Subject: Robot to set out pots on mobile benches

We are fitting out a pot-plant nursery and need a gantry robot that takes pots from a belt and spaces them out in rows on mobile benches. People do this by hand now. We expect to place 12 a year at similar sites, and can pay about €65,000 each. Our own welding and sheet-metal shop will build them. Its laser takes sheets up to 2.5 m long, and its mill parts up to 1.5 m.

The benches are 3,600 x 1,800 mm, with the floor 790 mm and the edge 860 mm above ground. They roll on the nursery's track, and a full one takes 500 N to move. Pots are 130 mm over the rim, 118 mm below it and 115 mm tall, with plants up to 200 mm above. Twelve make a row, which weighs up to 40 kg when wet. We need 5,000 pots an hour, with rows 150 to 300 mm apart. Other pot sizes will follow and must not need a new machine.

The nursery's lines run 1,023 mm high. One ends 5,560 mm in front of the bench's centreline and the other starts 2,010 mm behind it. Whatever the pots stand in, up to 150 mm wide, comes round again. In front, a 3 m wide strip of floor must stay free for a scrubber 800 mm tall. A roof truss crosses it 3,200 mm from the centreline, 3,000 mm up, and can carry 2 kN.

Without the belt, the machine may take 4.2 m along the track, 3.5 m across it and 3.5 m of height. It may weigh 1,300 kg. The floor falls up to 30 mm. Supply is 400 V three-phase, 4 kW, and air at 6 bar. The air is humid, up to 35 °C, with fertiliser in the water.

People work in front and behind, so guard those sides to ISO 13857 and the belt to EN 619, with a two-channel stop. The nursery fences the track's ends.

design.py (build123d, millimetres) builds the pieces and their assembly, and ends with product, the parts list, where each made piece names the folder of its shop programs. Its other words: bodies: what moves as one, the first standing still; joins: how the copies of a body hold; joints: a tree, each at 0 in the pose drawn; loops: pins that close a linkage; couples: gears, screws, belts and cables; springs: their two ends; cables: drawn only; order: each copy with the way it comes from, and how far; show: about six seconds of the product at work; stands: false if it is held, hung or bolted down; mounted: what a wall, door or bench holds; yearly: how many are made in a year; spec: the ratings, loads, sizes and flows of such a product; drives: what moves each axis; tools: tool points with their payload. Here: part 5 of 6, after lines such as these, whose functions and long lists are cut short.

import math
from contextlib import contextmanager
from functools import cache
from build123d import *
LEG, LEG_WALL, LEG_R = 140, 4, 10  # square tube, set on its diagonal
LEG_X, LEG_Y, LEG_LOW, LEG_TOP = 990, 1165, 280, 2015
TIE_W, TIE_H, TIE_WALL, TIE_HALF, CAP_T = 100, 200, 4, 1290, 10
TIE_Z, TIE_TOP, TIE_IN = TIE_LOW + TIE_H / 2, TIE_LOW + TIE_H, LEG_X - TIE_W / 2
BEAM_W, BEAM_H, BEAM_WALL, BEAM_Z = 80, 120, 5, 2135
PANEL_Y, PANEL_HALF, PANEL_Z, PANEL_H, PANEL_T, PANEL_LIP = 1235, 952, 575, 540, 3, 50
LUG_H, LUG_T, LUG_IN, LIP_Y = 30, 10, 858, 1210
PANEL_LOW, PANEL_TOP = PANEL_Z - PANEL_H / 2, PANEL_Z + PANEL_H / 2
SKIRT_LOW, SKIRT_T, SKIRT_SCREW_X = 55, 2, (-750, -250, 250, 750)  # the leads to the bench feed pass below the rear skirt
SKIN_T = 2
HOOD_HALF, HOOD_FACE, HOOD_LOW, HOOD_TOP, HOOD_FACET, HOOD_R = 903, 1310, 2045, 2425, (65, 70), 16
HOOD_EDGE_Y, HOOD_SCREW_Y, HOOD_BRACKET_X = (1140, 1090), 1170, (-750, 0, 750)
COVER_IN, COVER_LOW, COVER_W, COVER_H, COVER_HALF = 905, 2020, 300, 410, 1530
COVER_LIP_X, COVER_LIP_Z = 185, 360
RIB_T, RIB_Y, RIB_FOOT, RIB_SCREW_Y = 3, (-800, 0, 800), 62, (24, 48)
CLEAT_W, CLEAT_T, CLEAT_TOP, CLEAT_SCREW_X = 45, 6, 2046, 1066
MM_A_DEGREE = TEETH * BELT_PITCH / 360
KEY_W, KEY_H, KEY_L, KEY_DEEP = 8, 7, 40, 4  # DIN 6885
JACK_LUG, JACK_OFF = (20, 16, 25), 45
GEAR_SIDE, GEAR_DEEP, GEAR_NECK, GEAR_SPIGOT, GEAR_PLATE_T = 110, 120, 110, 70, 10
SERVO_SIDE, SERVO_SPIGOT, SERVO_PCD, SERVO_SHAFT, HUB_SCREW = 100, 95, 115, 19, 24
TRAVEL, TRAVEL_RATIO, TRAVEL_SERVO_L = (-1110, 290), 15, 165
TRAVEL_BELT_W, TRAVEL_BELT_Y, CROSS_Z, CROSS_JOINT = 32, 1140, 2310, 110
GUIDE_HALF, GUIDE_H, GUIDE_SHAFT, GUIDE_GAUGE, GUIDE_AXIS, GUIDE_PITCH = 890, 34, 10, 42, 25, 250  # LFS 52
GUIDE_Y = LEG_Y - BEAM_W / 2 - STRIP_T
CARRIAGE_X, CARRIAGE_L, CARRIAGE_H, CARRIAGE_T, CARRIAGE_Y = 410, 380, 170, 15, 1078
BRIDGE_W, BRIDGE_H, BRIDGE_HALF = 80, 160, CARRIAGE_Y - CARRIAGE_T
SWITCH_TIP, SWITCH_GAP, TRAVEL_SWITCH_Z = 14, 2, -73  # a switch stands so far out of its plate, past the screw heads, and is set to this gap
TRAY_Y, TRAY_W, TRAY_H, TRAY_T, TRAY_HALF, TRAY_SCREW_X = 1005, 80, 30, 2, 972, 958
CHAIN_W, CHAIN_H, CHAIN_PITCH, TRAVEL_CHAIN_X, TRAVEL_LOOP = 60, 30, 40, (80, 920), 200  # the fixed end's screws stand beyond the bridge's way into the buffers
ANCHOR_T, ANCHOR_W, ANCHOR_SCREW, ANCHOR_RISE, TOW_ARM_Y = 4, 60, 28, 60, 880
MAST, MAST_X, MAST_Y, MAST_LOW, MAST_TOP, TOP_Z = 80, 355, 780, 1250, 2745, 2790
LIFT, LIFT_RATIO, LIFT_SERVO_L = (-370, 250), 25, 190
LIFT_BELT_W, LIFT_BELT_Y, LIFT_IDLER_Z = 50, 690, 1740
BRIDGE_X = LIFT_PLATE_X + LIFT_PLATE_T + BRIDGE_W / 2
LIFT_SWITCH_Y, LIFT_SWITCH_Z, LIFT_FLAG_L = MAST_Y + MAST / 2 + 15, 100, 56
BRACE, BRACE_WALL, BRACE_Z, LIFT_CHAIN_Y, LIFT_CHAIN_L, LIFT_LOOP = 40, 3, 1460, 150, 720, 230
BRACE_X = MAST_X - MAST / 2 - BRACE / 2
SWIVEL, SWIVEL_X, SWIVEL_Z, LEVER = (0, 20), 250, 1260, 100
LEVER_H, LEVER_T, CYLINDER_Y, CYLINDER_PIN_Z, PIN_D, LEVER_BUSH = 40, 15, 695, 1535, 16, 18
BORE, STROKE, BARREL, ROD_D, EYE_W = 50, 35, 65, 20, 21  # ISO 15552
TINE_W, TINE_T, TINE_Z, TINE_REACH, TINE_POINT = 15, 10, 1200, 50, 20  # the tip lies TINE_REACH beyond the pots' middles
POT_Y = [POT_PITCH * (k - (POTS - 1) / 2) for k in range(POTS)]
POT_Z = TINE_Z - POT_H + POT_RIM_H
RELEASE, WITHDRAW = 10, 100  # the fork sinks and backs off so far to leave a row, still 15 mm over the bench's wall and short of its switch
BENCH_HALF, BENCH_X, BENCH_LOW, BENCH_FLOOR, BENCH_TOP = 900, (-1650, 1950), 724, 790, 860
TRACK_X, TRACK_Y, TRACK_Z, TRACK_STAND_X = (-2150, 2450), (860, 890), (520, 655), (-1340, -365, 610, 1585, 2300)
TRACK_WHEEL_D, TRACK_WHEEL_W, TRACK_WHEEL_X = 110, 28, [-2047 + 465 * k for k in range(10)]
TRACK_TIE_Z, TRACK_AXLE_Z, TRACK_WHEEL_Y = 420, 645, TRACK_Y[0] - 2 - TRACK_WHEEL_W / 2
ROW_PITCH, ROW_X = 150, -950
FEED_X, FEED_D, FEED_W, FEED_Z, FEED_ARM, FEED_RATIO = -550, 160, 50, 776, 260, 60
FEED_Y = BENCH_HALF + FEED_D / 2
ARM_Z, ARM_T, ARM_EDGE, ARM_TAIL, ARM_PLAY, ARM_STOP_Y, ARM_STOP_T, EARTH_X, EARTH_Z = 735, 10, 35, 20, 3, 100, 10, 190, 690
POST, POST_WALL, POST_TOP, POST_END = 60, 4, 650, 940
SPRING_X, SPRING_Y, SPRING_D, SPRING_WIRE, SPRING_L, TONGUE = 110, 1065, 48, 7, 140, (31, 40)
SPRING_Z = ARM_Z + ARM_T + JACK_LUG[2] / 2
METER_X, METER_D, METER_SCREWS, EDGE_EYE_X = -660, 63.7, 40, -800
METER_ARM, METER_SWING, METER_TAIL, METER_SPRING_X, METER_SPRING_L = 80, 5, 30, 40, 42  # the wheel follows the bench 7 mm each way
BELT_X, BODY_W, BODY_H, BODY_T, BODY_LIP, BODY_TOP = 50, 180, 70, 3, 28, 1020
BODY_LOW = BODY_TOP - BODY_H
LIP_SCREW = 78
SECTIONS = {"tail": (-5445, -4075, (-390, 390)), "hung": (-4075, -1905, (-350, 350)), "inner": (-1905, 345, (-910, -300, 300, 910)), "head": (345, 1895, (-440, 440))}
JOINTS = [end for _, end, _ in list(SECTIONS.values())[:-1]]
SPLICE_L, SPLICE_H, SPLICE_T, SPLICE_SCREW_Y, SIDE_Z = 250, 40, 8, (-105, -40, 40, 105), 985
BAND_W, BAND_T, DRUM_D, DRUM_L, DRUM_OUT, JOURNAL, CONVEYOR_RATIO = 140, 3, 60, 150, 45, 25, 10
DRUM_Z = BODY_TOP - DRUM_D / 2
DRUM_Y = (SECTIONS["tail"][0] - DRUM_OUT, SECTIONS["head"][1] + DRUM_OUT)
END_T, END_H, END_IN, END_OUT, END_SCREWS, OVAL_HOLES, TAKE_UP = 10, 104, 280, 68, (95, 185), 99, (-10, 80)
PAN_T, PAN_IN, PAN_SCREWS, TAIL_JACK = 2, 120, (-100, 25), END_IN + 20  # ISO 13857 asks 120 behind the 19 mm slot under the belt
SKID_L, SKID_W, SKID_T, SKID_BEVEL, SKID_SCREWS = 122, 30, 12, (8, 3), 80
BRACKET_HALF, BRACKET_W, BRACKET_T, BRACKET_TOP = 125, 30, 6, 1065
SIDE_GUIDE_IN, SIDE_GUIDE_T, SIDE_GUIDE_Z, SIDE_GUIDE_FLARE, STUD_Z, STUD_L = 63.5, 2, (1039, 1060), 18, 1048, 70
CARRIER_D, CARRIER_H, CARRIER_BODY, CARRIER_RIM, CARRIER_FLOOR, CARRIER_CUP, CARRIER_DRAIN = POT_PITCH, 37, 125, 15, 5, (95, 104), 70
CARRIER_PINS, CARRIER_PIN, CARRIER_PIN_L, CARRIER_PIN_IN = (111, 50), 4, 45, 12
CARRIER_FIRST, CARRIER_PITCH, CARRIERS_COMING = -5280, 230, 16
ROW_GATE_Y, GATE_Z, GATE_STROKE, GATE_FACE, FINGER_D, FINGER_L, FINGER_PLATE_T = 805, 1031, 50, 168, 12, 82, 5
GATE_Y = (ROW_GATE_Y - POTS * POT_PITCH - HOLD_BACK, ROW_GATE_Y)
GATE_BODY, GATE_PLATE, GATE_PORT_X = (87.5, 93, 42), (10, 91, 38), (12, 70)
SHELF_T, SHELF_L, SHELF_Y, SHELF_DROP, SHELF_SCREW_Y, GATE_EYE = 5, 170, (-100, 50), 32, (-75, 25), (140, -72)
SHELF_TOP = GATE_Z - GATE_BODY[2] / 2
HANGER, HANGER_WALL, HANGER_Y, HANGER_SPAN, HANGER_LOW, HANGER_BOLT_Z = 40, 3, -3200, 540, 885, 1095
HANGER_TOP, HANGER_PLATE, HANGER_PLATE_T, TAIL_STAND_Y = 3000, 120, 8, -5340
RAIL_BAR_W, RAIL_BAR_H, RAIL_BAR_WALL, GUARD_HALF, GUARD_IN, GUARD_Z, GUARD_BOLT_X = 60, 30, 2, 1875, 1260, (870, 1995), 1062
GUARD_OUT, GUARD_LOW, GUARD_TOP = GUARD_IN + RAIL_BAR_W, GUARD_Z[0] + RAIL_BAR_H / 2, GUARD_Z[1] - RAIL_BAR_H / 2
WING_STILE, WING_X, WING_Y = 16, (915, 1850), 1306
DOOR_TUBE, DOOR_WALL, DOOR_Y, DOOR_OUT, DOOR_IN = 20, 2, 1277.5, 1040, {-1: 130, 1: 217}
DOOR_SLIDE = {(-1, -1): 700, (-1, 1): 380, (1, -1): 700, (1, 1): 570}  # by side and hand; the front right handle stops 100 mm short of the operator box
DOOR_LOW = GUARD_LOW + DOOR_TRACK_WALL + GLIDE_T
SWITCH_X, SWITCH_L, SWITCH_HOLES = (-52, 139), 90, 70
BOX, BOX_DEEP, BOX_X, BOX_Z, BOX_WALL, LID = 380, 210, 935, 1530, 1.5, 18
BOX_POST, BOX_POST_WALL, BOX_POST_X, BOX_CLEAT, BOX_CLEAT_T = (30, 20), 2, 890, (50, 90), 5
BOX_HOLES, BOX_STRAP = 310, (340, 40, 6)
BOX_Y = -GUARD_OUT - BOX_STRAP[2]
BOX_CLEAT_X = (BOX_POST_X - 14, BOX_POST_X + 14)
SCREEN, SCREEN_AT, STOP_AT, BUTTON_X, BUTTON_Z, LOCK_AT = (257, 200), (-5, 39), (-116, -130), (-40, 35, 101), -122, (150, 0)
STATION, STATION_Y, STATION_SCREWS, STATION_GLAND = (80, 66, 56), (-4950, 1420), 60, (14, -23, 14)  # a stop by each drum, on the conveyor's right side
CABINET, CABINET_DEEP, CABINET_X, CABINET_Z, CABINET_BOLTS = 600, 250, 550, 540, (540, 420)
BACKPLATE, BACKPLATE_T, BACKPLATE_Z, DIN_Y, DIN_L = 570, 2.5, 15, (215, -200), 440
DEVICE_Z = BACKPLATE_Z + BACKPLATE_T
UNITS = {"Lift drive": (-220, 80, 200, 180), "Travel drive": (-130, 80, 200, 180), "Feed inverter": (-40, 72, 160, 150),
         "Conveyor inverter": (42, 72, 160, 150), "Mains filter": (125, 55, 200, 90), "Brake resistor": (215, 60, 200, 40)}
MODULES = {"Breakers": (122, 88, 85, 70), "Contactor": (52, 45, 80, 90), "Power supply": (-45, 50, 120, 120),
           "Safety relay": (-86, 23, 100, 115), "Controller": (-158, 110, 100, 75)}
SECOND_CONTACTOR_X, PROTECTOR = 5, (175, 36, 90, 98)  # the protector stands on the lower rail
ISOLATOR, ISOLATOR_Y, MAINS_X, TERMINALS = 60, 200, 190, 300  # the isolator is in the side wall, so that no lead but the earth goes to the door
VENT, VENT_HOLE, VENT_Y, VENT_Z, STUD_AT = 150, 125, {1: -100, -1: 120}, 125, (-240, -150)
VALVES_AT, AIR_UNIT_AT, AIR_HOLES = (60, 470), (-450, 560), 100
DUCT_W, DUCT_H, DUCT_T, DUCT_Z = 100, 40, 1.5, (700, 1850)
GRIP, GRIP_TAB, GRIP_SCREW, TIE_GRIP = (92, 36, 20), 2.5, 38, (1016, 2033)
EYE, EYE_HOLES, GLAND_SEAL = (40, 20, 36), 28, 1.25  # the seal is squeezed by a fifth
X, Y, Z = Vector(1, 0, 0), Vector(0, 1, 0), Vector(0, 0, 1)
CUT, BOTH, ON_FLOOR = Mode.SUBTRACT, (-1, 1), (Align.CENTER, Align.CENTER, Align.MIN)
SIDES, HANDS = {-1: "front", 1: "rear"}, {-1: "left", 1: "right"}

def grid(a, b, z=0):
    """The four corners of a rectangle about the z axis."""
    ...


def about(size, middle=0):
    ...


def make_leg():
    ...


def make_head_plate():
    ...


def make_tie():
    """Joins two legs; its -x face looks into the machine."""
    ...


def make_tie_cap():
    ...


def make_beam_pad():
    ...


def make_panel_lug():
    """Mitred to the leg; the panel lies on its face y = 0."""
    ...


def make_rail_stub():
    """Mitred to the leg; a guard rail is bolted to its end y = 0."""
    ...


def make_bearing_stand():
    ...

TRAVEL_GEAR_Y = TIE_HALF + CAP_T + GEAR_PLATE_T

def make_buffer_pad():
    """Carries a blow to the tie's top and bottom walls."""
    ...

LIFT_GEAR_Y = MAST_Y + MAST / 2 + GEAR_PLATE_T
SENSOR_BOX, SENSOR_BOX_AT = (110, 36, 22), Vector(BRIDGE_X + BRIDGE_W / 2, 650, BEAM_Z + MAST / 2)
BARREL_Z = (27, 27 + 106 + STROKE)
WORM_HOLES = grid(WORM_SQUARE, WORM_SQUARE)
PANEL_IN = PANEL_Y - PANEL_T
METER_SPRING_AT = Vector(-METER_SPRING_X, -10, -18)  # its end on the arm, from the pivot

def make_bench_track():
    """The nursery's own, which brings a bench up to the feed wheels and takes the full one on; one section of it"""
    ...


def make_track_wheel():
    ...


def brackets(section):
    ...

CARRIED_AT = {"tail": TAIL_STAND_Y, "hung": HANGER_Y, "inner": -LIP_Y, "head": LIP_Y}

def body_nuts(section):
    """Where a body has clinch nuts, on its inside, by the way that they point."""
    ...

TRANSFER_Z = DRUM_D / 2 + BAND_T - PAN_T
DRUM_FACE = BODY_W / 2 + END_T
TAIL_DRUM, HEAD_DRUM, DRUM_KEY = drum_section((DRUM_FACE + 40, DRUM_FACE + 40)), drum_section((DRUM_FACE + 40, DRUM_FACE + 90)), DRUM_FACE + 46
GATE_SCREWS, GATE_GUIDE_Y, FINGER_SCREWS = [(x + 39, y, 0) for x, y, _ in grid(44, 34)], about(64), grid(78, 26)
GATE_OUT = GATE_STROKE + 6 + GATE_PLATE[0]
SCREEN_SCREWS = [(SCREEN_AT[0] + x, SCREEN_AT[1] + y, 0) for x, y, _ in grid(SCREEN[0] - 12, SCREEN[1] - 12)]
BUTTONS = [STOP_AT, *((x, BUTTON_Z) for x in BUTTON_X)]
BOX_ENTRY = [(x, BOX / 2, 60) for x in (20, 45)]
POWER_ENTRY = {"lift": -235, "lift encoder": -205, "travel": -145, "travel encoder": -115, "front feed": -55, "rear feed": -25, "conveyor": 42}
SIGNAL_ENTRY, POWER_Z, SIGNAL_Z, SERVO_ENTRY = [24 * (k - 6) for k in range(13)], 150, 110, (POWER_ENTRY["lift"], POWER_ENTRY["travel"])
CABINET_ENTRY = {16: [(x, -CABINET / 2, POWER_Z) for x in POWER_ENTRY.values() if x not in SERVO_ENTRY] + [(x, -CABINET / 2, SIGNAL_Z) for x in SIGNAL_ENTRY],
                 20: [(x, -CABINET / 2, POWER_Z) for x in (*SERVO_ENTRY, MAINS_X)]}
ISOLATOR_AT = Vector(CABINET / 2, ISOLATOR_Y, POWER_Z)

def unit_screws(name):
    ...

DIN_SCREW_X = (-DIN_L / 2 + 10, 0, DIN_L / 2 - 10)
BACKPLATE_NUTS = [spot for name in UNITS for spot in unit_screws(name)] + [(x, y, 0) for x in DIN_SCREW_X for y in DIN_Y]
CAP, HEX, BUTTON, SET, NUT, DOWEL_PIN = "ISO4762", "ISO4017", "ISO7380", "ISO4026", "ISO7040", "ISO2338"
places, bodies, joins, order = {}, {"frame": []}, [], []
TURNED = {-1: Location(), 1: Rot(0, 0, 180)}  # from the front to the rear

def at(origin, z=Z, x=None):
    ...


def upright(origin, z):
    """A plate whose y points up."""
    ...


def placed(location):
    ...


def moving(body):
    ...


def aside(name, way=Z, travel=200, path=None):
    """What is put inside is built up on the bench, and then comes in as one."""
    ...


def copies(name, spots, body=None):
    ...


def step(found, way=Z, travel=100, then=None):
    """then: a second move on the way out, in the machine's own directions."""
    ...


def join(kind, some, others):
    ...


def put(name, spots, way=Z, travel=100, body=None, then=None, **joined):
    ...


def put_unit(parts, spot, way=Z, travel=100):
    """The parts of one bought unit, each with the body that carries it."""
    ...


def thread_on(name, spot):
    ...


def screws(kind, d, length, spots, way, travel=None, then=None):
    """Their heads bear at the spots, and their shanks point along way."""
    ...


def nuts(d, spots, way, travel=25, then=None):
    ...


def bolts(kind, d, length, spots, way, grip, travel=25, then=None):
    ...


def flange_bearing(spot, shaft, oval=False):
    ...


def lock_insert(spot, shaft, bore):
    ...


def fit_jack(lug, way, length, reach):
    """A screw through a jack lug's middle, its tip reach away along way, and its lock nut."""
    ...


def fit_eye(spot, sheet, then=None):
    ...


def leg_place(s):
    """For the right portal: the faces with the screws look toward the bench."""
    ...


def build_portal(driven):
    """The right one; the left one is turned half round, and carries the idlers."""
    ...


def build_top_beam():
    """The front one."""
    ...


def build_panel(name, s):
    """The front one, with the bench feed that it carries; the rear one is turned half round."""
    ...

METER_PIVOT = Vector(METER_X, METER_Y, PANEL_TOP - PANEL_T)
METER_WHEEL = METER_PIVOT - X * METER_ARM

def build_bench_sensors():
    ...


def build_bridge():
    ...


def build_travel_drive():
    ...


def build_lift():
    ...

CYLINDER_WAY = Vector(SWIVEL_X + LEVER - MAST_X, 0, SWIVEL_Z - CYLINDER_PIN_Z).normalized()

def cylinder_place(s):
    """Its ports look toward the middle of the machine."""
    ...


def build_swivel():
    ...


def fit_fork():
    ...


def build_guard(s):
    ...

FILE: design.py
def build_conveyor():
    """Along y about x = 0."""
    side, lips = BODY_W / 2, [u * LIP_SCREW for u in BOTH]
    with aside("hanger", Z, 100):
        bar = put("Hanger bar", at(((HANGER - HANGER_SPAN) / 2, HANGER_Y, BODY_LOW - HANGER / 2), X, Z))
        for u, name in zip(BOTH, ("Hanger post", "Right hanger post")):
            post = put(name, Pos(u * HANGER_SPAN / 2, HANGER_Y, HANGER_LOW), X * u, weld=bar)
            put("Hanger plate", Pos(u * HANGER_SPAN / 2, HANGER_Y, HANGER_TOP - HANGER_PLATE_T), weld=post)
    bolts(HEX, 12, 60, [((HANGER_SPAN + HANGER) / 2, HANGER_Y, HANGER_BOLT_Z)], -X, HANGER)
    with aside("stand", Z, 100):
        plate = put("Hanger plate", Pos(0, TAIL_STAND_Y))
        post = put("Stand post", Pos(0, TAIL_STAND_Y, HANGER_PLATE_T), weld=plate)
        put("Stand bar", at((-side, TAIL_STAND_Y, BODY_LOW - HANGER / 2), X, Z), weld=post)
    put("Conveyor prop", [Pos(x, s * LIP_Y, PANEL_TOP) for x in lips for s in BOTH])
    for section in ("inner", "head", "hung", "tail"):
        start, end, _ = SECTIONS[section]
        with aside("section", Z, 130):
            body = put(f"{section.capitalize()} body", Pos(0, (start + end) / 2, BODY_TOP))
            if section == "tail":
                for u in BOTH:
                    put("Jack lug", at((u * side, DRUM_Y[0] + TAIL_JACK, DRUM_Z), X * u, Y), X * u, weld=body)
            for way, spots in body_nuts(section):
                put("Clinch nut M6", [at(spot, way) for spot in spots], way, 10, press=body)
            for y in brackets(section):
                with aside("guide bracket", -Z, 130), placed(Pos(0, y, BODY_LOW)):
                    put("Guide bracket", Location())
                    put("Belt skid", Location(), Z, 130)
                    screws(BUTTON, 5, 16, [(x, 0, -BRACKET_T) for x in about(SKID_SCREWS)], Z)
            screws(BUTTON, 6, 14, [(x, y, BODY_LOW - BRACKET_T) for x in lips for y in brackets(section)], Z)
            if abs(CARRIED_AT[section]) == LIP_Y:
                put("Prop rod", [Pos(x, CARRIED_AT[section], BODY_LOW + BODY_T + 5) for x in lips], -Z, 15)
    for s in BOTH:
        nuts(6, [(x, s * LIP_Y, PANEL_TOP - PANEL_T) for x in lips], -Z, 15, then=X * 500 - Y * s * 170)
    screws(BUTTON, 6, 10, [(x, y, BODY_LOW - HANGER_WALL) for x in lips for y in (HANGER_Y, TAIL_STAND_Y)], Z, 55)
    for u in BOTH:
        put("Splice", [at((u * (side - BODY_T), y, SIDE_Z), X * -u, Y) for y in JOINTS], X * -u, 30)
        screws(BUTTON, 8, 12, [(u * side, y + step_y, SIDE_Z) for y in JOINTS for step_y in SPLICE_SCREW_Y], X * -u)
    for s, y, drum in zip(BOTH, DRUM_Y, ("tail drum", "conveyor")):
        for u in BOTH:
            plate, seat = at((u * side, y, DRUM_Z), X * u, Y * s), at((u * DRUM_FACE, y, DRUM_Z), X * u, Y)
            if u > 0:
                with placed(at((0, y, DRUM_Z), X, Z)), moving(drum):
                    put("Head drum" if s > 0 else "Tail drum", Location(), Z, 100)
                    if s > 0:
                        put("Key", at((JOURNAL / 2 - KEY_DEEP, 0, DRUM_KEY), X, Z), X, 20)
            with aside("drum plate", X * u, 120):
                if (s, u) == (1, 1):
                    put("Motor plate", plate)
                    put_unit({"Conveyor motor": None, "Conveyor output": drum}, at((DRUM_FACE, y, DRUM_Z), -X, Z), X, 50)
                    screws(BUTTON, 8, 20, [(side, y + a, DRUM_Z + b) for a, b, _ in WORM_HOLES], X)
                else:
                    put("Drum plate", plate)
                    flange_bearing(seat, drum, oval=True)
            spots = [Vector(u * DRUM_FACE, y - s * back, DRUM_Z) for back in END_SCREWS]
            put("Washer M6", [at(spot, X * u) for spot in spots], X * u, 20)
            screws(CAP, 6, 20, [spot + X * u * 1.6 for spot in spots], X * -u)
        for u in BOTH if s < 0 else (-1,):
            lock_insert(at((u * DRUM_FACE, y, DRUM_Z), X * u, Y), drum, JOURNAL)
    for u in BOTH:
        fit_jack(Vector(u * (side + JACK_LUG[1] / 2), DRUM_Y[0] + TAIL_JACK, DRUM_Z), -Y, 120, TAIL_JACK - END_IN)
    thread_on("Conveyor belt", at((0, sum(DRUM_Y) / 2, DRUM_Z), X, Y))
    for s, y in zip(BOTH, DRUM_Y):
        with placed(at((0, y, DRUM_Z), Z, X * s)):
            with aside("drum guard", Y, 220):
                put("Transfer plate", Pos(0, 0, TRANSFER_Z), weld=put("Drum guard", Location()))
            screws(HEX, 5, 10, [(u * (side + END_T / 2), off, -END_H / 2 - PAN_T) for u in BOTH for off in PAN_SCREWS], Z)
    for section, (start, end, _) in SECTIONS.items():
        for u in BOTH:
            spots = [Vector(u * SIDE_GUIDE_IN, y, STUD_Z) for y in brackets(section)]
            with aside("side guide", path=[X * -u * 35, Z * 60]):
                guide = put(f"{section.capitalize()} guide", at((u * SIDE_GUIDE_IN, (start + end) / 2, STUD_Z), Z, X * u))
                put("Guide stud", [at(spot, X * u) for spot in spots], X * -u, 90, press=guide)
                put("Guide knob", [at((u * (BRACKET_HALF - BRACKET_T), spot.Y, STUD_Z), X * -u) for spot in spots], X * u, 90)
            nuts(6, [(u * BRACKET_HALF, spot.Y, STUD_Z) for spot in spots], X * u, 30)
    for y, gate in zip(GATE_Y, ("entry gate", "row gate")):
        with aside("gate", X, 150):
            put("Gate shelf", Pos(side, y, SHELF_TOP))
            step(copies("Gate cylinder", Pos(GATE_FACE, y, SHELF_TOP)) + copies("Gate rod", Pos(GATE_FACE, y, GATE_Z), gate))
            screws(CAP, 5, 50, [(GATE_FACE + a, y + b, SHELF_TOP + GATE_BODY[2]) for a, b, _ in GATE_SCREWS], -Z)
            with moving(gate), placed(at((GATE_FACE - GATE_OUT, y, GATE_Z), -X, Y)):
                with aside("finger", Z, 30):
                    plate = put("Finger plate", Location())
                    put("Gate finger", Location(), weld=plate)
                screws(BUTTON, 6, 12, [(a, b, FINGER_PLATE_T) for a, b, _ in FINGER_SCREWS], -Z)
            fit_eye(at((GATE_EYE[0], y + GATE_EYE[1], SHELF_TOP), Z, Y), SHELF_T)
        screws(BUTTON, 6, 12, [(side + SHELF_T, y + off, SHELF_TOP - SHELF_DROP) for off in SHELF_SCREW_Y], -X)
    for y in STATION_Y:
        with placed(at((side, y, SIDE_Z), X, Y)):
            put_unit({"Stop station": None, "Station button": None}, Location())
            screws(CAP, 6, 14, [(x, 0, 6) for x in about(STATION_SCREWS)], -Z, STATION[2] + 20)


COMING = {f"carrier {k + 1}": CARRIER_FIRST + CARRIER_PITCH * k for k in range(CARRIERS_COMING)}
WAITING = {f"row carrier {k + 1}": y for k, y in enumerate(POT_Y)}
LIFTED = {f"pot {k + 1}": y for k, y in enumerate(POT_Y)}


def lay_carriers():
    """Those that are coming ride on the belt; under the row that waits at the gate, the belt slides on."""
    for body, y in (COMING | WAITING).items():
        with aside("carrier", Z, 80), placed(Pos(BELT_X, y, BODY_TOP + BAND_T)), moving(body):
            carrier = put("Carrier", Location())
            put("Carrier pin", [Pos(spot) for spot in grid(*CARRIER_PINS, CARRIER_H - CARRIER_PIN_IN)], Z, 20, press=carrier)


def fit_glands(d, spots, out):
    put(f"Gland seal M{d}", [at(spot, out) for spot in spots], out, 15)
    put(f"Gland M{d}", [at(Vector(spot) + out * 0.8 * GLAND_SEAL, out) for spot in spots], out, 15)
    put(f"Gland nut M{d}", [at(Vector(spot) - out * BOX_WALL, -out) for spot in spots], -out, 15)


def build_operator_box():
    with aside("box post", -Y, 100):
        post = put("Box post", Pos(BOX_POST_X, BOX_POST[1] / 2 - GUARD_OUT, GUARD_LOW + 1))
        put("Box cleat", [at((BOX_POST_X, -GUARD_OUT, z), -Y, X * -v) for v, z in zip(BOTH, GUARD_Z)], -Y, weld=post)
        with placed(upright((BOX_X, BOX_Y, BOX_Z), -Y)):
            put("Box strap", [Pos(0, y) for y in about(BOX_HOLES)], weld=post)
            put("Operator box", Location())
            fit_glands(16, BOX_ENTRY, Y)
            put("Sealing washer", [Pos(spot) for spot in grid(BOX_HOLES, BOX_HOLES, BOX_WALL)], Z, 20)
            screws(BUTTON, 6, 10, grid(BOX_HOLES, BOX_HOLES, BOX_WALL + 1.6), -Z)
    bolts(CAP, 6, 16, [(x, -GUARD_OUT - BOX_CLEAT_T, z) for x in BOX_CLEAT_X for z in GUARD_Z], Y, BOX_CLEAT_T + RAIL_BAR_WALL, 62)
    with placed(upright((BOX_X, BOX_Y - BOX_DEEP, BOX_Z), -Y)), aside("operator door", Z, 100):
        put("Operator door", Location())
        put("Operator lock", Pos(*LOCK_AT))
        put("Screen", Pos(*SCREEN_AT))
        screws(CAP, 4, 6, [(x, y, -BOX_WALL) for x, y, _ in SCREEN_SCREWS], Z)
        put("Stop collar", Pos(*STOP_AT))
        for name, spot in zip(("Stop", "Reset", "Start", "Halt"), BUTTONS):
            put(f"{name} button", Pos(*spot))
        put("Button nut", [Pos(*spot, -BOX_WALL - 6) for spot in BUTTONS], -Z, 50)


CABINET_PLACE = upright((CABINET_X, PANEL_Y, CABINET_Z), Y)


def build_cabinet():
    with placed(CABINET_PLACE):
        cabinet = put("Cabinet", Location())
        with placed(Pos(0, 0, BACKPLATE_Z)), aside("backplate", Z, 300):
            plate = put("Backplate", Location())
            put("Clinch nut M5", [at(spot, -Z) for spot in BACKPLATE_NUTS], -Z, 10, press=plate)
        bolts(CAP, 8, 35, grid(*CABINET_BOLTS, DEVICE_Z), -Z, DEVICE_Z + PANEL_T, 100)
        for d, spots in CABINET_ENTRY.items():
            fit_glands(d, spots, -Y)
        rails = put("DIN rail", [Pos(0, y, DEVICE_Z) for y in DIN_Y], Z, 300)
        screws(BUTTON, 5, 6, [(x, y, DEVICE_Z + 1) for x in DIN_SCREW_X for y in DIN_Y], -Z)
        for name, (x, *_) in UNITS.items():
            put(name, Pos(x, 0, DEVICE_Z), Z, 300)
        screws(CAP, 5, 8, [(x, y, DEVICE_Z + 3) for name in UNITS for x, y, _ in unit_screws(name)], -Z)
        for name, (x, *_) in MODULES.items():
            put(name, Pos(x, DIN_Y[0], DEVICE_Z), Z, 300, snap=rails[:1])
        put("Contactor", Pos(SECOND_CONTACTOR_X, DIN_Y[0], DEVICE_Z), Z, 300, snap=rails[:1])
        for name, x in (("Terminals", 0), ("Protector", PROTECTOR[0])):
            put(name, Pos(x, DIN_Y[1], DEVICE_Z), Z, 300, snap=rails[1:])
        with placed(at(ISOLATOR_AT, X, Y)):
            put("Isolator", Pos(0, 0, -BOX_WALL), -Z, 50)
            put("Isolator seal", Location(), Z, 50)
            put("Stop collar", Pos(0, 0, 0.8 * GLAND_SEAL), Z, 50)
            put("Button nut", Pos(0, 0, 0.8 * GLAND_SEAL + 1), Z, 50)
        for name, (u, y) in zip(("Filter fan", "Outlet filter"), VENT_Y.items()):
            put(name, at((u * CABINET / 2, y, VENT_Z), X * u, Z), X * u, 70, snap=cabinet)
        with placed(Pos(0, 0, CABINET_DEEP)), aside("cabinet door", Z, 100):
            put("Cabinet door", Location())
            put("Cabinet lock", Pos(CABINET / 2 - 40, 0))
    for name, (x, z), travel in (("Valve block", VALVES_AT, 25), ("Air unit", AIR_UNIT_AT, 200)):
        put(name, upright((x, PANEL_Y, z), Y), Y)
        bolts(CAP, 6, 16, [(hole, PANEL_Y + 4, z) for hole in about(AIR_HOLES, x)], -Y, 4 + PANEL_T, travel)
    with placed(leg_place(1)):
        put("Cable duct", Pos(0, LEG / 2, DUCT_Z[0]), Y, 50)
        for v, z in zip(BOTH, DUCT_Z):
            fit_cable_clamp(at((0, LEG / 2 + DUCT_T, z), Z * -v, X * -v))
    fit_cable_clamp(at((LEG_X + TIE_W / 2, *TIE_GRIP), Z, -Y))


def fit_cable_clamp(spot):
    with placed(spot):
        put("Cable clamp", Location(), Y, 50)
        screws(BUTTON, 4, 8, [(0, GRIP_TAB, GRIP_SCREW)], -Y)


def build_cover():
    """The right one."""
    cheek_y = (COVER_HALF + HOOD_FACE) / 2
    with aside("cover", Z, 450), placed(Pos(COVER_IN, 0, COVER_LOW)):
        first = put("Cover skin", Pos(0, (SKIN_T - COVER_HALF) / 2))
        second = put("Cover skin", Pos(0, (COVER_HALF - SKIN_T) / 2), Y, weld=first)
        for y in sorted(RIB_Y, key=abs):
            with aside("rib", -Y if y < 0 else Y, COVER_HALF + 100):
                rib = put("Cover rib", Pos(0, y))
                put("Clinch nut M6", [Pos(CLEAT_SCREW_X - COVER_IN, y + off, CLEAT_TOP - COVER_LOW + RIB_T) for off in RIB_SCREW_Y], Z, 20, press=rib)
            join("weld", rib, first if y < 0 else second)
        for s, skin in zip(BOTH, (first, second)):
            put("Cover cheek", at((0, s * cheek_y, COVER_LIP_Z / 2), X, Y), -X, weld=skin)
            put("Cover end", at((0, s * COVER_HALF + (1 - s) * SKIN_T / 2, 0), -Y, X), Y * s, weld=skin)
    screws(CAP, 6, 16, [(CLEAT_SCREW_X, y + off, CLEAT_TOP - CLEAT_T) for y in RIB_Y for off in RIB_SCREW_Y], Z, 100)


def build_hood():
    """The front one."""
    put("Hood", Pos(0, -HOOD_FACE, HOOD_LOW), -Y, 250)
    for z, way in ((HOOD_LOW, Z), (HOOD_TOP, -Z)):
        screws(BUTTON, 6, 10, [(x, -HOOD_SCREW_Y, z) for x in HOOD_BRACKET_X], way)


def build_robot():
    put("Bench track", Location())
    for s in BOTH:
        put("Track wheel", [at((x, s * TRACK_Y[0], TRACK_AXLE_Z), Y * -s) for x in TRACK_WHEEL_X], Y * -s, 50)
    for s, turn in TURNED.items():
        with placed(turn):
            build_portal(driven=s < 0)
    for s, turn in TURNED.items():
        with placed(turn):
            build_top_beam()
            build_panel(f"{SIDES[s].capitalize()} panel", s)
    build_bench_sensors()
    build_bridge()
    build_travel_drive()
    with moving("masts"):
        build_lift()
        build_swivel()
    for s in BOTH:
        build_guard(s)
    with placed(Pos(BELT_X, 0)):
        build_conveyor()
    fit_fork()
    build_operator_box()
    build_cabinet()
    for turn in TURNED.values():
        with placed(turn):
            build_cover()
            build_hood()
    lay_carriers()
    with moving("bench"):
        bench = put("Bench", Location(), X, 4200)
        put("Pot", [Pos(ROW_X - ROW_PITCH * (k + 0.5), y, BENCH_FLOOR) for k in range(4) for y in POT_Y], Z, 200, rests=bench)
    for body, y in LIFTED.items():
        put("Pot", Pos(BELT_X, y, POT_Z), Z, 130, body=body)
    del bodies["frame"][:]


build_robot()


# ================================================================ cables and hoses
# Supply rails
#   400 V 3~ 16 A, five-core mains lead: isolator 25 A > breakers C16 > two contactors in series > mains filter > both servo drives and both inverters.
#   Earth: the mains lead's fifth core > earth terminals > cabinet, door, frame and each motor's lead; a strap bridges each feed arm's pivot.
#   24 V 10 A: breakers C6 > power supply > protector > terminals. Its channels: 4 A for controller, screen, fan and the drives' logic; 4 A for the servo brakes;
#     2 A for the safety relay and, through its contacts, the contactors' coils, the dump valve and the valve block; 2 A for the sensors' 0.25 mm2 leads.
#   Air, 6 bar: air unit with safety dump valve > valve block > swivel cylinders and the two gates. The two tees on the brace aren't drawn
# Stop circuit, two channels, category 3
#   Inputs of the safety relay, in series: the stop button on the operator box, the stop stations by both drums, and the four door switches.
#   At once: it cuts both coils of the dump valve, which vents the valve block, the gates and the swivel's hoses, and the valve block's 24 V; the controller
#     brakes the axes. The swivel's piloted check valves keep the fork from dropping.
#   After 0.3 s: it drops safe torque off on both servo drives and both inverters, and both contactors; the brakes fall in.
#   The reset button goes to its monitored reset input, in series with both contactors' mirror contacts and the dump valve's monitor. The controller only reads its state.
# Loads and inputs
#   Both servo drives and both inverters take their commands from the controller, by one fieldbus line from unit to unit.
#   Lift servo 3.4 A, 10 A peak, and its 24 V brake: lift drive, 14 A peak; screened 4x1.5 + 2x1 lead and an encoder lead, through both energy chains.
#   Travel servo 2.4 A, 7 A peak, and its brake: travel drive, 10 A peak; the same two leads, up the duct.
#   Feed motors, 2 x 1.1 A, their brakes and thermal switches: feed inverter and its brake relay; one 8x1 lead each. Conveyor motor 1.1 A: conveyor inverter; 4x1.5.
#   Brake resistor: on the lift drive, whose DC link is joined to the travel drive's.
#   Screen: controller. Start and halt buttons: controller inputs; they and the reset button use further cores of the stop button's lead.
#   Photo eyes and measuring wheel: controller inputs, a lead each. Valves: controller outputs, by the valve block's lead. Pressure switch: controller, by the air unit's lead.
#   Limit switches and the rear swivel cylinder's reed switches: sensor box on the bridge, one lead through the travel chain.
#   The cores between the cabinet's units are drawn as looms
cables = []
LEAD, SERVO_LEAD, ENCODER_LEAD, EARTH, HOSE = "black rubber", "#d86a1c rubber", "#3c8c4c rubber", "#a8c020 rubber", "#2c5cb0 plastic"
SERVO_LEAD_D = 12.5  # the chains bend it at 8 diameters


def cable(d, *runs, finish=LEAD):
    """Each run is a body and the corners that the cable takes on it; it bends round them at four diameters."""
    through = []
    for body, *corners in runs:
        points = [Vector(corner) for corner in corners]
        ways = [(b - a).normalized() for a, b in zip(points, points[1:])]
        marks = [(points[0], ways[0])]
        for corner, a, b in zip(points[1:-1], ways, ways[1:]):
            cut = 4 * d * math.tan(math.radians(a.get_angle(b)) / 2)
            marks += [(corner - a * cut, a), (corner + b * cut, b)] if cut > 0.5 else []
        through += [[body, [round(v, 1) for v in point], [round(v, 3) for v in way]] for point, way in marks + [(points[-1], ways[-1])]]
    cables.append({"d": d, "finish": finish, "through": through})


def inside(*corners):
    return [(CABINET_PLACE * Pos(corner)).position for corner in corners]


def from_drive(entry, unit_name, level):
    """From the plug under a drive, out through the cabinet's floor, down to a level."""
    x = POWER_ENTRY[entry]
    return inside((x, -UNITS[unit_name][2] / 2, POWER_Z), (x, level - CABINET_Z, POWER_Z))


def from_terminal(k, level):
    x = SIGNAL_ENTRY[k]
    return inside((x, DIN_Y[1], DEVICE_Z + 60), (x, DIN_Y[1], SIGNAL_Z), (x, level - CABINET_Z, SIGNAL_Z))


def up_the_duct(start, lane):
    """Round the rear right leg and up its duct; ends just below the tie's outer side, under the cover."""
    row, column = divmod(lane, 7)
    foot = (leg_place(1) * Pos(11.5 * (column - 3), LEG / 2 + 12 + 14 * row)).position
    level, side = start[-1].Z, Vector(LEG_X + TIE_W / 2 + 12 + 14 * row, TRAY_Y + CHAIN_LANES[column])
    return [*start, (LEG_X + 200, start[-1].Y, level), (LEG_X + 200, foot.Y, level), foot + Z * level, foot + Z * (DUCT_Z[1] + 25), side + Z * (LEG_TOP - 25)]


def turn_at(way, z):
    return (way[-1].X, way[-1].Y, z)


CHAIN_LANES = (-19, -8, 1, 10, 19, 31, 43)
LOWER_RUN, UPPER_RUN, ON_BRIDGE = TIE_TOP + TRAY_T + CHAIN_H / 2, TIE_TOP + TRAY_T + TRAVEL_LOOP + CHAIN_H / 2, BEAM_Z + BRIDGE_H / 2 + 7
ON_BRACE = BRACE_Z + BRACE


def to_the_bridge(start, lane):
    """Through the travel chain; returns the runs on the frame and on the bridge."""
    way, y = up_the_duct(start, lane), TRAY_Y + CHAIN_LANES[lane]
    out = BRIDGE_X + 100 + CHAIN_LANES[lane] / 2
    return (["frame", *way, turn_at(way, LOWER_RUN + 30), (TIE_IN, y, LOWER_RUN), (TRAVEL_CHAIN_X[0], y, LOWER_RUN)],
            ["bridge", (BRIDGE_X - CHAIN_PITCH, y, UPPER_RUN), (out, y, UPPER_RUN), (out, TOW_ARM_Y, ON_BRIDGE + 60)])


def to_the_masts(lane):
    """Along the bridge and through the lift chain; returns the corners on the bridge and on the masts."""
    x, along, turn = BRACE_X + CHAIN_LANES[lane], BRIDGE_X + CHAIN_LANES[lane], LIFT_CHAIN_Y + 110
    near, far, low = LIFT_CHAIN_Y + CHAIN_H / 2, LIFT_CHAIN_Y + LIFT_LOOP - CHAIN_H / 2, BEAM_Z - 50
    return ([(along, 560, ON_BRIDGE), (along, turn, ON_BRIDGE), (x, turn, ON_BRIDGE), (x, turn, low), (x, far, low), (x, far, BEAM_Z + MAST)],
            [(x, near, BRACE_Z + BRACE / 2 + ANCHOR_RISE + LIFT_CHAIN_L), (x, near, ON_BRACE)])


CROSSING = (TRACK_STAND_X[1], TRACK_TIE_Z)


def under_the_bench(aside_x, up, level, end_y):
    """Up off the floor, and across to the front along a tie of the track."""
    x, y, z = CROSSING[0] + aside_x, FEED_Y + 2 * up, CROSSING[1] + up
    return [(x, y, level), (x, y, z), (x, end_y, z)]


def port(s, z):
    return (cylinder_place(s) * Pos(0, BARREL / 2 + 22, z)).position


def loom(d, a, b, lane, high, finish=LEAD):
    """In the cabinet, from the plug at a to the one at b, high over the backplate and along the lane y."""
    z = DEVICE_Z + high
    cable(d, ["frame", *inside((*a, z), (a[0], lane, z), (b[0], lane, z), (*b, z))], finish=finish)


def plug_of(name, v, off=0):
    """On the top (v = 1) or the underside of a unit in the cabinet."""
    x, _, high, _ = (UNITS | MODULES)[name]
    return x + off, DIN_Y[0] * (name in MODULES) + v * high / 2


def wire_cabinet():
    isolator, second = ISOLATOR_AT - X * (BOX_WALL + ISOLATOR / 2), SECOND_CONTACTOR_X - MODULES["Contactor"][0]
    mains = inside(isolator - Y * ISOLATOR / 2, isolator - Y * 100, (MAINS_X, 20, POWER_Z), (MAINS_X, 8 - CABINET_Z, POWER_Z))
    cable(13, ["frame", *mains, mains[-1] + Y * 500])
    x, wide, _, _ = MODULES["Breakers"]
    cable(8, ["frame", *inside(isolator + Y * ISOLATOR / 2, (isolator.X, 280, POWER_Z), (225, 280, 60), (225, DIN_Y[0], 60), (x + wide / 2, DIN_Y[0], 60))])
    drives, over, between = list(UNITS)[:4], 290, 140
    # 400 V
    loom(6, plug_of("Breakers", 1), plug_of("Contactor", 1, 10), over, 42)
    loom(5, plug_of("Contactor", -1, 10), plug_of("Contactor", -1, second - 10), between + 10, 30)
    loom(6, plug_of("Contactor", -1, second + 10), plug_of("Mains filter", 1, -15), between, 20)
    loom(3, plug_of("Breakers", 1, 20), plug_of("Power supply", 1), over, 30)
    for k, name in enumerate(drives):
        loom(6, plug_of("Mains filter", 1), plug_of(name, 1), between, 45 + 8 * k)
    loom(6, plug_of("Lift drive", 1), plug_of("Travel drive", 1), between, 150)
    loom(6, plug_of("Lift drive", 1), plug_of("Brake resistor", 1), between - 12, 32)
    # 24 V
    x, _, high, _ = PROTECTOR
    loom(3, plug_of("Power supply", 1, 10), (x, DIN_Y[1] + high / 2), over, 75)
    loom(4, (x, DIN_Y[1] - high / 2), (TERMINALS / 2 - 20, DIN_Y[1] - 28), -270, 30)
    cable(8, ["frame", *inside((-213, DIN_Y[0], 50), (-276, DIN_Y[0], 50), (-276, DIN_Y[1], 50), (-TERMINALS / 2, DIN_Y[1], 50))])
    # The safety relay: its inputs, reset and air; its state; the contactors' coils and mirror contacts; safe torque off
    relay, z = plug_of("Safety relay", 1), DEVICE_Z + 80
    cable(6, ["frame", *inside((*relay, z), (relay[0], over, z), (-270, over, z), (-270, DIN_Y[1] - 15, z), (-190, DIN_Y[1] - 15, 40), (-TERMINALS / 2, DIN_Y[1] - 15, 40))])
    loom(3, relay, plug_of("Controller", 1), over, 42)
    for off, high in ((-10, 58), (second, 66)):
        loom(3, relay, plug_of("Contactor", 1, off), over, high)
    for k, name in enumerate(drives):
        loom(4, plug_of("Safety relay", -1), plug_of(name, 1, math.copysign(20, UNITS[name][0] - relay[0])), between, 78 + 5 * k)
    # Fieldbus
    lift, z = plug_of("Lift drive", 1, 30), DEVICE_Z + 54
    cable(5, ["frame", *inside((lift[0], plug_of("Controller", -1)[1], z), (*lift, z))], finish=ENCODER_LEAD)
    for a, b in zip(drives, drives[1:]):
        loom(5, plug_of(a, 1, 20), plug_of(b, 1, -20), between, 120, ENCODER_LEAD)

    wall, door, strip = Vector(14 - CABINET / 2, STUD_AT[1], POWER_Z), Vector(*STUD_AT, CABINET_DEEP - 16), Vector(TERMINALS / 2 - 6, DIN_Y[1] + 15, DEVICE_Z + 60)
    core, earth = isolator - Y * (ISOLATOR / 2 + 5), strip - X * 12  # the mains lead's fifth core passes the isolator by
    cable(4, ["frame", *inside(core, (earth.X, core.Y, POWER_Z), (earth.X, earth.Y, POWER_Z), earth)], finish=EARTH)
    cable(4, ["frame", *inside((-strip.X, strip.Y, strip.Z), (-strip.X, strip.Y, 120), (-170, wall.Y, 120), (-260, wall.Y, 120), wall)], finish=EARTH)
    cable(4, ["frame", *inside(wall, (-260, wall.Y - 40, 180), door - Z * 25, door)], finish=EARTH)
    cable(3, ["frame", *inside(strip, strip + Z * 55, (215, strip.Y, strip.Z + 55), (215, VENT_Y[1] - 50, strip.Z + 55), (CABINET / 2 - 63, VENT_Y[1] - 61, strip.Z + 55))])

def lay_cables():
    valves, air = Vector(VALVES_AT[0], PANEL_Y + 20, VALVES_AT[1]), Vector(AIR_UNIT_AT[0], PANEL_Y + 34, AIR_UNIT_AT[1])
    for lane, (entry, d, finish, socket) in enumerate((("lift", SERVO_LEAD_D, SERVO_LEAD, 75), ("lift encoder", 8, ENCODER_LEAD, 40))):
        fixed, carried = to_the_bridge(from_drive(entry, "Lift drive", 40 + 12 * lane), lane)
        bridge, masts = to_the_masts(lane)
        rise, plug = Vector(MAST_X - MAST / 2 - 8, MAST_Y + 12 - 24 * lane), Vector(MAST_X - SERVO_SIDE / 2 - 25, LIFT_GEAR_Y + GEAR_DEEP / 2, TOP_Z - GEAR_NECK - LIFT_SERVO_L + socket)
        cable(d, fixed, carried + bridge, ["masts", *masts, (masts[-1][0], 600, ON_BRACE), rise + Z * ON_BRACE, rise + Z * (plug.Z - 250), plug - (55, 0, 110), plug - X * 55, plug], finish=finish)
    for lane, z in ((2, BARREL_Z[0] + 15), (3, BARREL_Z[1] - 15)):
        outlet = valves + (24 * (lane - 2), 0, -55)
        fixed, carried = to_the_bridge([outlet, Vector(outlet.X, outlet.Y, 40 + 12 * lane), Vector(outlet.X + 120, PANEL_Y + 70, 40 + 12 * lane)], lane)
        bridge, masts = to_the_masts(lane)
        tee = Vector(masts[-1][0], 350, ON_BRACE)
        cable(8, fixed, carried + bridge, ["masts", *masts, tee + Y * 30, (MAST_X - 10, tee.Y + 110, ON_BRACE)], ["rear barrel", port(1, z) - Y * 20, port(1, z)], finish=HOSE)
        beside, level = BRACE_X + BRACE / 2 + 5, BRACE_Z + 10 * (3 - lane)
        cable(8, ["masts", tee, (beside + 40, tee.Y, ON_BRACE), (beside + 40, tee.Y - 90, level), (beside, tee.Y - 180, level), (beside, -400, level)], ["front barrel", port(-1, z) + Y * 20, port(-1, z)], finish=HOSE)
    sockets = SENSOR_BOX_AT + X * (SENSOR_BOX[2] + 8)
    fixed, carried = to_the_bridge(from_terminal(4, 88), 4)
    end = SENSOR_BOX_AT + (SENSOR_BOX[2] / 2, SENSOR_BOX[0] / 2, 0)
    cable(7, fixed, carried + [end + Y * 60, end])
    for v, off in zip(BOTH, (22, 42)):
        tail = Vector(BRIDGE_X - BRIDGE_W / 2 + 32, LIFT_SWITCH_Y, BEAM_Z + v * LIFT_SWITCH_Z)
        cable(4, ["bridge", tail, (sockets.X + 25, tail.Y, tail.Z), sockets + (25, off, v * 40), sockets + (25, off, 0), sockets + Y * off])
    tail, under = Vector(CARRIAGE_X, 32 - BRIDGE_HALF, BEAM_Z + TRAVEL_SWITCH_Z), BEAM_Z - BRIDGE_H / 2 - 3
    cable(4, ["bridge", tail, tail + Y * 30, (tail.X, -960, under), (BRIDGE_X + 20, -880, under), (BRIDGE_X + 20, sockets.Y - 42, under), (sockets.X + 35, sockets.Y - 42, under), sockets + (35, -42, 0), sockets - Y * 42])
    bridge, masts = to_the_masts(4)
    reed = (cylinder_place(1) * Pos(0, BARREL / 2 + 3, BARREL_Z[0] + 45)).position
    cable(5, ["bridge", sockets - Y * 22, sockets + (25, -22, 0), (sockets.X + 25, sockets.Y - 22, ON_BRIDGE + 5), *bridge], ["masts", *masts, (masts[-1][0], 450, ON_BRACE)], ["rear barrel", reed - Y * 20, reed])

    for lane, (entry, d, finish, socket) in enumerate((("travel", SERVO_LEAD_D, SERVO_LEAD, 75), ("travel encoder", 8, ENCODER_LEAD, 40)), 12):
        way = up_the_duct(from_drive(entry, "Travel drive", 12 * lane - 44), lane)
        plug = Vector(LEG_X + SERVO_SIDE / 2 + 25, TRAVEL_GEAR_Y + GEAR_DEEP / 2, CROSS_Z - GEAR_NECK - TRAVEL_SERVO_L + socket)
        cable(d, ["frame", *way, turn_at(way, plug.Z), plug + (55, -120, 0), plug + X * 55, plug], finish=finish)
    for k, (lane, d) in enumerate(((7, 8), (8, 8), (9, 5))):
        way, x, z = up_the_duct(from_terminal(3 - k, 124 + 10 * k), lane), LEG_X + 20 - 10 * k, TIE_TOP + 40
        over = [*way, turn_at(way, z), (x, 860, TIE_TOP + 5), (x, -900, TIE_TOP + 5), (LEG_X + 90 + 10 * k, -1000, TIE_TOP + 5), (LEG_X + 90 + 10 * k, -1300, BEAM_Z)]
        if d == 8:
            entry, target = Vector(BOX_X + BOX_ENTRY[k][0], BOX_Y - BOX_ENTRY[k][2]), ((*SCREEN_AT, 0), (*STOP_AT, 0))[k]
            back = Vector(BOX_X + target[0], 45 + BOX_Y - BOX_DEEP, BOX_Z + target[1])
            cable(d, ["frame", *over, entry + Z * (BEAM_Z - 40), entry + Z * (BOX_Z + 130), (back.X, entry.Y + 10, back.Z), back])
        else:
            cable(d, ["frame", *over, (LEG_X, -GUARD_OUT - 45, BEAM_Z - 50), *to_the_switches(-1)])
    for a, b in zip(BUTTONS, BUTTONS[1:]):
        ends = [Vector(BOX_X + x + off, 45 + BOX_Y - BOX_DEEP, BOX_Z + z) for (x, z), off in ((a, 7), (b, -7))]
        cable(3, ["frame", ends[0], ends[0] + Y * 25, ends[1] + Y * 25, ends[1]])
    way = up_the_duct(from_terminal(0, 154), 6)
    cable(5, ["frame", *way, turn_at(way, COVER_LOW + 65), (LEG_X + 62, 1100, COVER_LOW + 65), (LEG_X + 66, 1180, COVER_LOW + 22), (LEG_X + 80, GUARD_OUT + 45, COVER_LOW + 22), (LEG_X + 80, GUARD_OUT + 45, GUARD_Z[1]), *to_the_switches(1)])
    left, right = [Vector(x - v * SWITCH_L / 2, 0, GUARD_TOP - 20) for x, v in zip(SWITCH_X, BOTH)]
    cable(5, ["frame", left + Y * WING_Y, right + Y * WING_Y])
    slack = [(x, -GUARD_OUT - 6, z) for x, z in ((40, GUARD_TOP - 10), (40, 2040), (-35, 2040), (-35, 2080), (55, 2080), (55, GUARD_TOP - 10))]  # a loop in front of the hood
    cable(5, ["frame", left - Y * WING_Y, left - Y * WING_Y + X * 18, *slack, right - Y * WING_Y - X * 14, right - Y * WING_Y])

    for s, side in SIDES.items():
        start, box = from_drive(f"{side} feed", "Feed inverter", 25 + 20 * (s > 0)), Vector(FEED_X + s * 145, s * (FEED_Y + 130), ARM_Z - 86)
        level = start[-1].Z
        way = [(box.X, box.Y, level)] if s > 0 else [*under_the_bench(25, 0, level, box.Y), (box.X, box.Y, CROSSING[1])]
        cable(9, ["frame", *start, *way, (box.X, box.Y, CROSSING[1] + 60)], [f"{side} feed arm", box - Z * 20, box])
        post, arm = Vector(FEED_X - s * FEED_ARM, s * (FEED_Y + ARM_STOP_Y + ARM_STOP_T / 2 + 3), EARTH_Z), Vector(FEED_X - s * EARTH_X, s * FEED_Y, ARM_Z + ARM_T + 3)
        cable(4, ["frame", post, (arm.X, post.Y + s * 10, post.Z), (arm.X, post.Y + s * 10, arm.Z + 30)], [f"{side} feed arm", arm + (0, s * 20, 8), arm], finish=EARTH)
    below = SKIRT_LOW - 20
    cable(5, ["frame", *from_terminal(10, 192), (300, PANEL_Y + 90, 192), (300, PANEL_Y + 90, below), (post.X - 50, post.Y + 45, below), (post.X - 50, post.Y + 45, post.Z), post], finish=EARTH)
    start, box = from_drive("conveyor", "Conveyor inverter", 25), Vector(BELT_X + DRUM_FACE + 46, DRUM_Y[1] - 130, DRUM_Z - 190)
    cable(9, ["frame", *start, (box.X, box.Y, 25), box])
    meter, eye = METER_WHEEL - Z * 60, Vector(EDGE_EYE_X + EYE[0] / 2 + 10, -LIP_Y, PANEL_TOP - PANEL_T - EYE[2] / 2)
    cable(6, ["frame", *from_terminal(5, 12), *under_the_bench(-24, 6, 12, meter.Y), (meter.X, meter.Y, CROSSING[1] + 6), meter - Z * 150], ["meter arm", meter - Z * 20, meter])
    rise = Vector(eye.X + 40, POST + 15 - PANEL_IN)
    cable(4, ["frame", *from_terminal(6, 20), *under_the_bench(-24, -6, 20, rise.Y), rise + Z * (CROSSING[1] - 6), rise + Z * eye.Z, eye + X * 40, eye])
    gland = Vector(BELT_X + BODY_W / 2 + STATION_GLAND[2], 0, SIDE_Z + STATION_GLAND[1])
    tail, head = [[gland + Y * y for y in about(STATION[0] + 2 * STATION_GLAND[0], middle)] for middle in STATION_Y]
    cable(7, ["frame", *from_terminal(11, 104), (gland.X, head[1].Y + 45, 104), head[1] + Y * 45, head[1]])
    cable(7, ["frame", head[0], tail[1]])
    for k, gate in enumerate(GATE_Y):
        x, z, out = BELT_X + BRACKET_HALF + 8 + 8 * k, BODY_LOW + 10, GUARD_OUT + 25
        plug = Vector(BELT_X + GATE_EYE[0], gate + GATE_EYE[1] - EYE[0] / 2 - 10, SHELF_TOP + EYE[2] / 2)
        cable(4, ["frame", *from_terminal(7 + k, 166 + 8 * k), (x, out, 166 + 8 * k), (x, out, z), (x, plug.Y - 70, z), plug - Y * 70, plug])
        for n, off in enumerate(GATE_PORT_X):
            outlet, inlet, level = valves + (24 * (k - 1), 25 * n, 55 - 5 * n), Vector(BELT_X + GATE_FACE + off, gate + GATE_BODY[1] / 2 + 14, GATE_Z), z + 10 + 8 * n
            cable(6, ["frame", outlet, outlet + Z * 80, (x, out + 10, 780), (x, out + 10, level), (x, gate + 240, level), inlet + Y * 70, inlet], finish=HOSE)
    cable(7, ["frame", *from_terminal(9, 184), (valves.X - 24, valves.Y, 184), valves - (24, 0, 55)])
    cable(10, ["frame", air + X * 35, (air.X + 120, air.Y, air.Z), (valves.X - 140, valves.Y, valves.Z), valves - X * 38], finish=HOSE)
    cable(7, ["frame", *from_terminal(12, 112), (air.X + 90, air.Y, 112), air + (90, 0, -18), air + (35, 0, -18)])
    cable(12, ["frame", air - X * 35, air - X * 110, (air.X - 110, air.Y, 8), (air.X - 110, air.Y + 500, 8)], finish=HOSE)


def to_the_switches(s):
    """Down out of the cover and along the top rail."""
    y, z = s * (GUARD_OUT + 3), GUARD_Z[1]
    return [(LEG_X - 40, s * (GUARD_OUT + 45), z), (BOX_POST_X - 60, s * (GUARD_OUT + 20), z), (BOX_POST_X - 160, y, z), (SWITCH_X[1] + 200, y, z), (SWITCH_X[1] + 130, y, GUARD_TOP - 8),
            (SWITCH_X[1] + 85, s * (WING_Y + 6), GUARD_TOP - 8), (SWITCH_X[1] + SWITCH_L / 2, s * (WING_Y + 6), GUARD_TOP - 8)]


wire_cabinet()
lay_cables()


def hinge(name, on, where, axis, moves=None, **words):
    return {"name": name, "type": "hinge", "on": on, "moves": moves or name, "at": list(where), "axis": list(axis), **words}


def slide(name, on, where, axis, span, moves=None, **words):
    return {"name": name, "type": "slide", "on": on, "moves": moves or name, "at": list(where), "axis": list(axis), "range": list(span), **words}


CLEAR_OF_CONVEYOR, BELT_RUN, LEAVE = {"travel": -700}, 3 * CARRIER_PITCH, Vector(-WITHDRAW, 0, RELEASE)
joints = [
    slide("travel", "frame", (CARRIAGE_X, -GUIDE_Y + GUIDE_AXIS, BEAM_Z), X, TRAVEL, "bridge"),
    hinge("travel shaft", "frame", (LEG_X, 0, CROSS_Z), -Y),
    hinge("travel rotor", "frame", (LEG_X, TRAVEL_GEAR_Y + GEAR_DEEP / 2, CROSS_Z - GEAR_NECK), Z),
    slide("lift", "bridge", (MAST_X + MAST / 2, -MAST_Y, BEAM_Z), Z, LIFT, "masts", after=CLEAR_OF_CONVEYOR),
    hinge("lift shaft", "masts", (MAST_X, 0, TOP_Z), Y),
    hinge("lift rotor", "masts", (MAST_X, LIFT_GEAR_Y + GEAR_DEEP / 2, TOP_Z - GEAR_NECK), Z),
    hinge("swivel", "masts", (SWIVEL_X, 0, SWIVEL_Z), Y, "fork", range=list(SWIVEL)),
    hinge("conveyor", "frame", (BELT_X, DRUM_Y[1], DRUM_Z), -X),
    hinge("tail drum", "frame", (BELT_X, DRUM_Y[0], DRUM_Z), -X),
    hinge("meter arm", "frame", METER_PIVOT - Z * 18, Z, range=[0, METER_SWING]),  # as far as a bench pushes it out; between benches it swings in by as much
    hinge("meter", "meter arm", METER_WHEEL + Z * 8, Z),
    slide("bench", "frame", (FEED_X, 0, BENCH_LOW), -X, (-3 * ROW_PITCH, 3 * ROW_PITCH), lifts_off=True),
    # A pot lies loose in its pocket, and stays on the bench as the fork sinks and backs off.
    *[slide(body, "fork", (BELT_X, y, TINE_Z), LEAVE.normalized(), (0, LEAVE.length), loose=True) for body, y in LIFTED.items()],
    *[slide(gate, "frame", (BELT_X + GATE_FACE, y, GATE_Z), X, (0, GATE_STROKE)) for y, gate in zip(GATE_Y, ("entry gate", "row gate"))],
    *[slide(body, "frame", (BELT_X, y, BODY_TOP + BAND_T), Y, (0, BELT_RUN), lifts_off=True, after=first | dict.fromkeys(list(queue)[k + 1:], BELT_RUN))
      for queue, first in ((COMING, {}), (WAITING, {"row gate": GATE_STROKE})) for k, (body, y) in enumerate(queue.items())],
]
couples = [
    {"follows": "travel shaft", "drive": "travel", "ratio": 1 / MM_A_DEGREE, "between": ["Travel pulley-1", "Travel clamp-1"], "belt": "Travel belt-1"},
    {"follows": "travel rotor", "drive": "travel shaft", "ratio": TRAVEL_RATIO, "between": ["Travel gearbox input-1", "Travel gearbox output-1"], "unit": True},
    {"follows": "lift shaft", "drive": "lift", "ratio": 1 / MM_A_DEGREE, "between": ["Lift pulley-1", "Lift clamp-1"], "belt": "Lift belt-1"},
    {"follows": "lift rotor", "drive": "lift shaft", "ratio": LIFT_RATIO, "between": ["Lift gearbox input-1", "Lift gearbox output-1"], "unit": True},
    {"follows": "tail drum", "drive": "conveyor", "between": ["Tail drum-1", "Head drum-1"], "belt": "Conveyor belt-1"},
    # Both feed wheels pull the bench; only the front one is named
    {"follows": "bench", "drive": "front feed", "ratio": math.pi * FEED_D / 360, "between": ["Bench-1", "Feed tyre-1"], "friction": True},
    {"follows": "meter", "drive": "bench", "ratio": 360 / (math.pi * METER_D), "between": ["Meter tyre-1", "Bench-1"], "friction": True},
]
drives = [
    {"joint": "travel", "by": ["Travel servo-1", "Travel rotor-1"], "rated": 880, "peak": 2200, "speed": 1000, "brake": True},
    {"joint": "lift", "by": ["Lift servo-1", "Lift rotor-1"], "rated": 2200, "peak": 2700, "speed": 600, "brake": True},
    # Both cylinders together, at 6 bar; only the front one is named
    {"joint": "swivel", "by": ["Swivel barrel-1", "Swivel rod-1"], "rated": 200, "peak": 230, "speed": 40},
    {"joint": "conveyor", "by": ["Conveyor motor-1", "Conveyor output-1"], "rated": 21, "peak": 40, "speed": 840},
    *[{"joint": gate, "by": [f"Gate cylinder-{n}", f"Gate rod-{n}"], "rated": 220, "peak": 290, "speed": 300} for n, gate in enumerate(("entry gate", "row gate"), 1)],
]
loops = []
springs = [{"copy": "Meter spring-1", "from": ["frame", list(METER_PIVOT + METER_SPRING_AT - Y * METER_SPRING_L)], "to": ["meter arm", list(METER_PIVOT + METER_SPRING_AT)]}]
for n, (s, side) in enumerate(SIDES.items(), 1):
    eye, spring = (MAST_X, s * CYLINDER_Y, CYLINDER_PIN_Z), Vector(FEED_X - s * SPRING_X, s * SPRING_Y, SPRING_Z)
    joints += [
        hinge(f"{side} travel idler", "frame", (-LEG_X, s * TRAVEL_BELT_Y, CROSS_Z), -Y),
        hinge(f"{side} lift idler", "masts", (MAST_X, s * LIFT_BELT_Y, LIFT_IDLER_Z), Y),
        hinge(f"{side} barrel", "masts", eye, Y),
        slide(f"{side} rod", f"{side} barrel", eye, CYLINDER_WAY, (0, STROKE)),
        hinge(f"{side} feed arm", "frame", (FEED_X - s * FEED_ARM, s * FEED_Y, ARM_Z), Z, range=[-1.5, 1.5]),
        hinge(f"{side} feed", f"{side} feed arm", (FEED_X, s * FEED_Y, FEED_Z), Z * -s),
        *[slide(f"{side} {hand} door", "frame", (u * DOOR_OUT, s * DOOR_Y, DOOR_LOW), X * u, (0, DOOR_SLIDE[s, u])) for u, hand in HANDS.items()],
    ]
    loops.append({"between": [f"{side} rod", "fork"], "at": [SWIVEL_X + LEVER, s * CYLINDER_Y, SWIVEL_Z], "axis": list(Y)})
    couples += [{"follows": f"{side} {axis} idler", "drive": f"{axis} shaft", "between": [f"{name} idler-{n}", f"{name} pulley-{n}"], "belt": f"{name} belt-{n}"}
                for axis, name in (("travel", "Travel"), ("lift", "Lift"))]
    springs.append({"copy": f"Feed spring-{n}", "from": ["frame", list(spring + Y * s * SPRING_L)], "to": [f"{side} feed arm", list(spring)]})
    drives.append({"joint": f"{side} feed", "by": [f"Feed motor-{n}", f"Feed output-{n}"], "rated": 80, "peak": 150, "speed": 140, "brake": True})

SET_DOWN, PUT_AT = BENCH_FLOOR - POT_Z, ROW_X - BELT_X
STEP = ROW_PITCH / 2
FEED_TURN, DRUM_TURN = math.degrees(2 * STEP / FEED_D), math.degrees(2 * BELT_RUN / (DRUM_D + BAND_T))
show = [
    {"move": {"lift": 100, "swivel": SWIVEL[1], "row gate": GATE_STROKE}, "seconds": 0.9},
    {"move": {"travel": PUT_AT, "conveyor": DRUM_TURN, **dict.fromkeys(COMING | WAITING, BELT_RUN), "front feed": FEED_TURN, "rear feed": FEED_TURN}, "seconds": 2.2},
    {"move": {"lift": SET_DOWN, "swivel": 0}, "seconds": 1.7},
    {"move": {"travel": PUT_AT + WITHDRAW, "lift": SET_DOWN - RELEASE, **dict.fromkeys(LIFTED, LEAVE.length)}, "seconds": 1.2},
]

if __name__ == "__main__":
    assembly = Compound(children=[
        *[place * make_bench_track() for place in places["Bench track"]],  # Bench track
        *[place * make_track_wheel() for place in places["Track wheel"]],  # Track wheel
        *[place * make_tie() for place in places["Tie"]],  # Tie
        *[place * make_tie_cap() for place in places["Tie cap"]],  # Tie cap
        *[place * make_beam_pad() for place in places["Beam pad"]],  # Beam pad
        *[place * make_buffer_pad() for place in places["Buffer pad"]],  # Buffer pad
        *[place * make_bearing_stand() for place in places["Bearing stand"]],  # Bearing stand
        *[place * make_head_plate() for place in places["Head plate"]],  # Head plate
        *[place * make_leg() for place in places["Leg"]],  # Leg
        *[place * make_panel_lug() for place in places["Panel lug"]],  # Panel lug
        *[place * make_rail_stub() for place in places["Rail stub"]],  # Rail stub
